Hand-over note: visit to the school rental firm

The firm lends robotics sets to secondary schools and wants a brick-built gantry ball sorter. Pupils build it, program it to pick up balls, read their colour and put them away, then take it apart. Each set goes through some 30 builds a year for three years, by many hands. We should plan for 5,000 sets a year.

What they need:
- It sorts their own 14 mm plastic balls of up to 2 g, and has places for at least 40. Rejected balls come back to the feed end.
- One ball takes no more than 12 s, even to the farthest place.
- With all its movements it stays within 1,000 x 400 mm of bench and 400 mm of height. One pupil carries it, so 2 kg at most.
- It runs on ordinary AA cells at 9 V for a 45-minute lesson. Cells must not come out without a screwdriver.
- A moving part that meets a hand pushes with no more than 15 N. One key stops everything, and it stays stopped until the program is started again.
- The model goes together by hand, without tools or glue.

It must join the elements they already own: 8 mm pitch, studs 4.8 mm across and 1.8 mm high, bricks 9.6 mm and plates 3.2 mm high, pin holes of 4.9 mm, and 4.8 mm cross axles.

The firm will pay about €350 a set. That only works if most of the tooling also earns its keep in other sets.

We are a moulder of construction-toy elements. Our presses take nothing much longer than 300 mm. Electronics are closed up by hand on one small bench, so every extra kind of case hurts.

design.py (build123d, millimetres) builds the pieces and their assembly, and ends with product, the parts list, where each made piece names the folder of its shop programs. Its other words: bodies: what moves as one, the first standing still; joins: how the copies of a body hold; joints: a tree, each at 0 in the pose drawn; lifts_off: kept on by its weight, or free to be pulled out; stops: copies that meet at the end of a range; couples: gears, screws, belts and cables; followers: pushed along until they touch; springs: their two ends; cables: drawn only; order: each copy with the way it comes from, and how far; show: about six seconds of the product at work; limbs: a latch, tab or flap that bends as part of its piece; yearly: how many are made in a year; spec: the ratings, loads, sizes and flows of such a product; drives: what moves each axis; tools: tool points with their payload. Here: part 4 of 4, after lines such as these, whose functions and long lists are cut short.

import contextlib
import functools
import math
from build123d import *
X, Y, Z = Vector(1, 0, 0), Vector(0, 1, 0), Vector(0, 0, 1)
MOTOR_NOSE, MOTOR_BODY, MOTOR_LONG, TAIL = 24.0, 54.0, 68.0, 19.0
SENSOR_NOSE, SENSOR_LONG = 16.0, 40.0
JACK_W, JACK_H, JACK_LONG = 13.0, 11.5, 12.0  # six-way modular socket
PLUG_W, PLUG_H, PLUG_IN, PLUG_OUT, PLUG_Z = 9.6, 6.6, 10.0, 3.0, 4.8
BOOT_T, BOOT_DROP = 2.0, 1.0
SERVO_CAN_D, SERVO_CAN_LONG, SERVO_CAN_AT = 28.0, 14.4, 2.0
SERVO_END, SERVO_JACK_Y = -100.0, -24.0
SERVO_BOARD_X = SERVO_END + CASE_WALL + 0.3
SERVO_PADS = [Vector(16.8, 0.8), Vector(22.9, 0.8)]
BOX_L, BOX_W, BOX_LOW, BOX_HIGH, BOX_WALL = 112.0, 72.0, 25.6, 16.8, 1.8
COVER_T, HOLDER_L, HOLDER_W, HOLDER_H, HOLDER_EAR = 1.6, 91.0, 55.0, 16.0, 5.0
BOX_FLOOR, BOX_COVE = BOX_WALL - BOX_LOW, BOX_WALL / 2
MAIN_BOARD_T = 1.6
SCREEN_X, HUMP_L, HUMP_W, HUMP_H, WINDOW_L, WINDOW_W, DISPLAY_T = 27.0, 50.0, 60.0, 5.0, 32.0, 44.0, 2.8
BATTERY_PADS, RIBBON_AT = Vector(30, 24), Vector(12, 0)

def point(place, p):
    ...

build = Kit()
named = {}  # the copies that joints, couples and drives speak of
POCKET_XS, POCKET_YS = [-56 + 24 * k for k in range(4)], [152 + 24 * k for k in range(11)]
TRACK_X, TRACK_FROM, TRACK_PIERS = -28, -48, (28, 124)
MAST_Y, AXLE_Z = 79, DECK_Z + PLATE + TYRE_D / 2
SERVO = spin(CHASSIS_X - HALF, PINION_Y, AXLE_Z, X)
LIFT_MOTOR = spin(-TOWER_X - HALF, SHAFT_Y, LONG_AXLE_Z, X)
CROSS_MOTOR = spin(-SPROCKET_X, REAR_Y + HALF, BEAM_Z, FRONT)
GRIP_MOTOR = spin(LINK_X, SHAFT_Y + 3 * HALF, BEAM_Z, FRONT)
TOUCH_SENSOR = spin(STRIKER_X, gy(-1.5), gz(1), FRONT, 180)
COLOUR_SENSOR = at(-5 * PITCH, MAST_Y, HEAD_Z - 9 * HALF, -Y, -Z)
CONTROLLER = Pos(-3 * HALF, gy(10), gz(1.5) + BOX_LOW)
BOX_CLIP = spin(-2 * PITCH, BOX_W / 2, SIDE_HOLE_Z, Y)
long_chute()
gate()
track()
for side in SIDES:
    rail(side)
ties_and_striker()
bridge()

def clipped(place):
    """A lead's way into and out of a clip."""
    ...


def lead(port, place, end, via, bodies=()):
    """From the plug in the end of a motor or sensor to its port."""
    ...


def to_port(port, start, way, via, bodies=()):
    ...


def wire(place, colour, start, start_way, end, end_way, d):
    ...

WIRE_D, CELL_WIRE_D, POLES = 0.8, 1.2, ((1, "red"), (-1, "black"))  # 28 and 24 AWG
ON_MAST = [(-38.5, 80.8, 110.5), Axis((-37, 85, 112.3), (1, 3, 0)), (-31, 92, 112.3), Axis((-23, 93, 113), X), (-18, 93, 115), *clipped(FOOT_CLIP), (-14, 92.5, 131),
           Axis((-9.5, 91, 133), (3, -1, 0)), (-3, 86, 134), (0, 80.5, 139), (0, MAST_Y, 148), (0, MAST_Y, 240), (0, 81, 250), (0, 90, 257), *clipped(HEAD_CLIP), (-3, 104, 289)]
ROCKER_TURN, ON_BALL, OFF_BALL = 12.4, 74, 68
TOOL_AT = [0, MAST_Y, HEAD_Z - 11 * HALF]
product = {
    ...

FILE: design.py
    # Rails: 9 V from six AA cells through a 2 A resettable fuse and a transistor that blocks reversed cells, 1.6 A with all four motors running; 3.3 V, 0.2 A from the main board's regulator.
    # Travel and lift motors: driver U3, ports A and B. Cross and grip motors: driver U4, ports C and D. Each draws 0.4 A running; a driver gives 1.2 A a port.
    # Each port has a shunt that the processor reads, and a 0.5 A resettable fuse that a stalled motor trips.
    # A motor's six-core lead carries its two poles, 3.3 V, ground and its encoder's two channels. The worms hold lift and grip; there is no brake.
    # The stop key clears a flip-flop that holds both drivers' enable; they stay off until the program is started anew.
    "cables": [
        to_port("travel", point(SERVO, Vector(SERVO_BOARD_X - PLUG_OUT, SERVO_JACK_Y - JACK_H / 2 + PLUG_Z - PLUG_H / 2 - BOOT_DROP)), -Z,
                [(53.5, 107, 104), (44, 112, 101), (34, 115, 109), (26, 122, 127), (20, 136, 144), (32, 143, 149), (48, 143, 149), (60, 141, 158), (62, 138, 174), (56, 136.5, 183)]),
        lead("grip", GRIP_MOTOR, -MOTOR_LONG, [(113, 194, 181), (102, 197, 182), (72, 184, 184)]),
        lead("cross", CROSS_MOTOR, -MOTOR_LONG, [(-105, 188, 179), (-90, 204, 172), (-60, 208, 168), (40, 208, 168), (62, 198, 170), (68, 178, 176), (60, 167, 183)]),
        lead("lift", LIFT_MOTOR, -MOTOR_LONG, [(-205, 106, 212), (-206, 115, 211), (-196, 120, 209), (-135, 122, 205), (-100, 150, 199), (-90, 192, 186), (-62, 206, 173),
                                               (38, 204, 173), (54, 192, 173), (62, 168, 173), (64, 157, 178), (57, 151.5, 184)]),
        lead("touch", TOUCH_SENSOR, -SENSOR_LONG, [(-140, 140, 152), (-135, 168, 160), (-115, 177, 163), (-95, 172, 169), (-82, 167, 182)]),
        # The colour sensor's lead rises between the mast's rods, and stands as a free arch of 215 from the mast's head to the controller.
        # Those two clips are never more than 180 apart. Its plug goes through the carriage before the cross chain is closed.
        lead("colour", COLOUR_SENSOR, -SENSOR_LONG, [*ON_MAST, (-12, 150, 298), (-22, 200, 272), (-27, 207, 225), *clipped(CONTROLLER * BOX_CLIP),
                                                     (-34, 198, 179), (-50, 199, 177), (-70, 199, 180), (-80, 193, 183), (-79, 184, 184)], ["mast"] * (len(ON_MAST) + 1)),
        *(wire(SERVO, colour, Vector(SERVO_BOARD_X + pad.X, SERVO_JACK_Y - JACK_H / 2, -pad.Y), Y, Vector(max(SERVO_BOARD_X + pad.X, -80.5), -26.5, SERVO_CAN_AT), Z, WIRE_D)
          for pad, (_, colour) in zip(SERVO_PADS, POLES)),
        *(wire(CONTROLLER, colour, BATTERY_PADS + Vector(0, s * 1.27, BOX_FLOOR + HOLDER_H), Z, BATTERY_PADS + Vector(0, s * 1.27, -MAIN_BOARD_T), Z, CELL_WIRE_D) for s, colour in POLES),
        wire(CONTROLLER, "white", RIBBON_AT + Z * (BOX_HIGH + HUMP_H - BOX_WALL - DISPLAY_T), -Z, RIBBON_AT, -Z, WIRE_D),  # the display's flat ribbon
    ],
    # What motors and gearing give, after their losses. Only its weight keeps the bridge in its racks, so the controller limits the motors' current:
    # travel to 4 N (it needs 1.5, and would climb at 5 to 11), and the mast to 3 N beyond its weight (pushing down, it would tip the bridge at 6).
    "drives": [
        {"joint": "travel", "by": named["travel", "motor"], "rated": 19.6, "peak": 39, "speed": 176},
        {"joint": "cross", "by": named["cross", "motor"], "rated": 7.1, "peak": 10.6, "speed": 260},
        {"joint": "lift", "by": named["lift", "motor"], "rated": 14.5, "peak": 21.5, "speed": 52},
        {"joint": "grip", "by": named["grip", "motor"], "rated": 0.21, "peak": 0.32, "speed": 184},
    ],
    "tools": [{"on": named["head"], "at": TOOL_AT, "payload_kg": 0.002}],
    "order": build.steps,
    "show": [
        {"move": {"travel": -90, "cross": 34}, "seconds": 0.6},  # to the treadle, which lets one ball on to the track, 1.4 short of its stop
        {"move": {"lift": -21.5}, "seconds": 0.5},
        {"move": {"lift": 0}, "seconds": 0.5},
        {"move": {"travel": 24, "cross": 12}, "seconds": 0.7},  # the colour sensor over the ball
        {"move": {"lift": -8}, "seconds": 0.2},
        {"move": {"lift": 0}, "seconds": 0.2},
        {"move": {"cross": TRACK_X}, "seconds": 0.3},  # the fingers over the ball
        {"move": {"lift": -13.6}, "seconds": 0.3},
        {"move": {"grip": ON_BALL}, "seconds": 0.5},
        {"move": {"lift": 5}, "seconds": 0.4},
        {"move": {"travel": POCKET_YS[8] - MAST_Y, "cross": POCKET_XS[2]}, "seconds": 1.5},  # to a pocket
        {"move": {"lift": -40}, "seconds": 0.9},
        {"move": {"grip": OFF_BALL}, "seconds": 0.2},  # the fingers let go, and stay clear of the balls in the next pockets
        {"move": {"lift": 0}, "seconds": 0.8},
        {"move": {"travel": 0, "cross": 0, "grip": 0}, "seconds": 1.6},
    ],
    "spec": {"grams": 1750, "volts": 9},
}
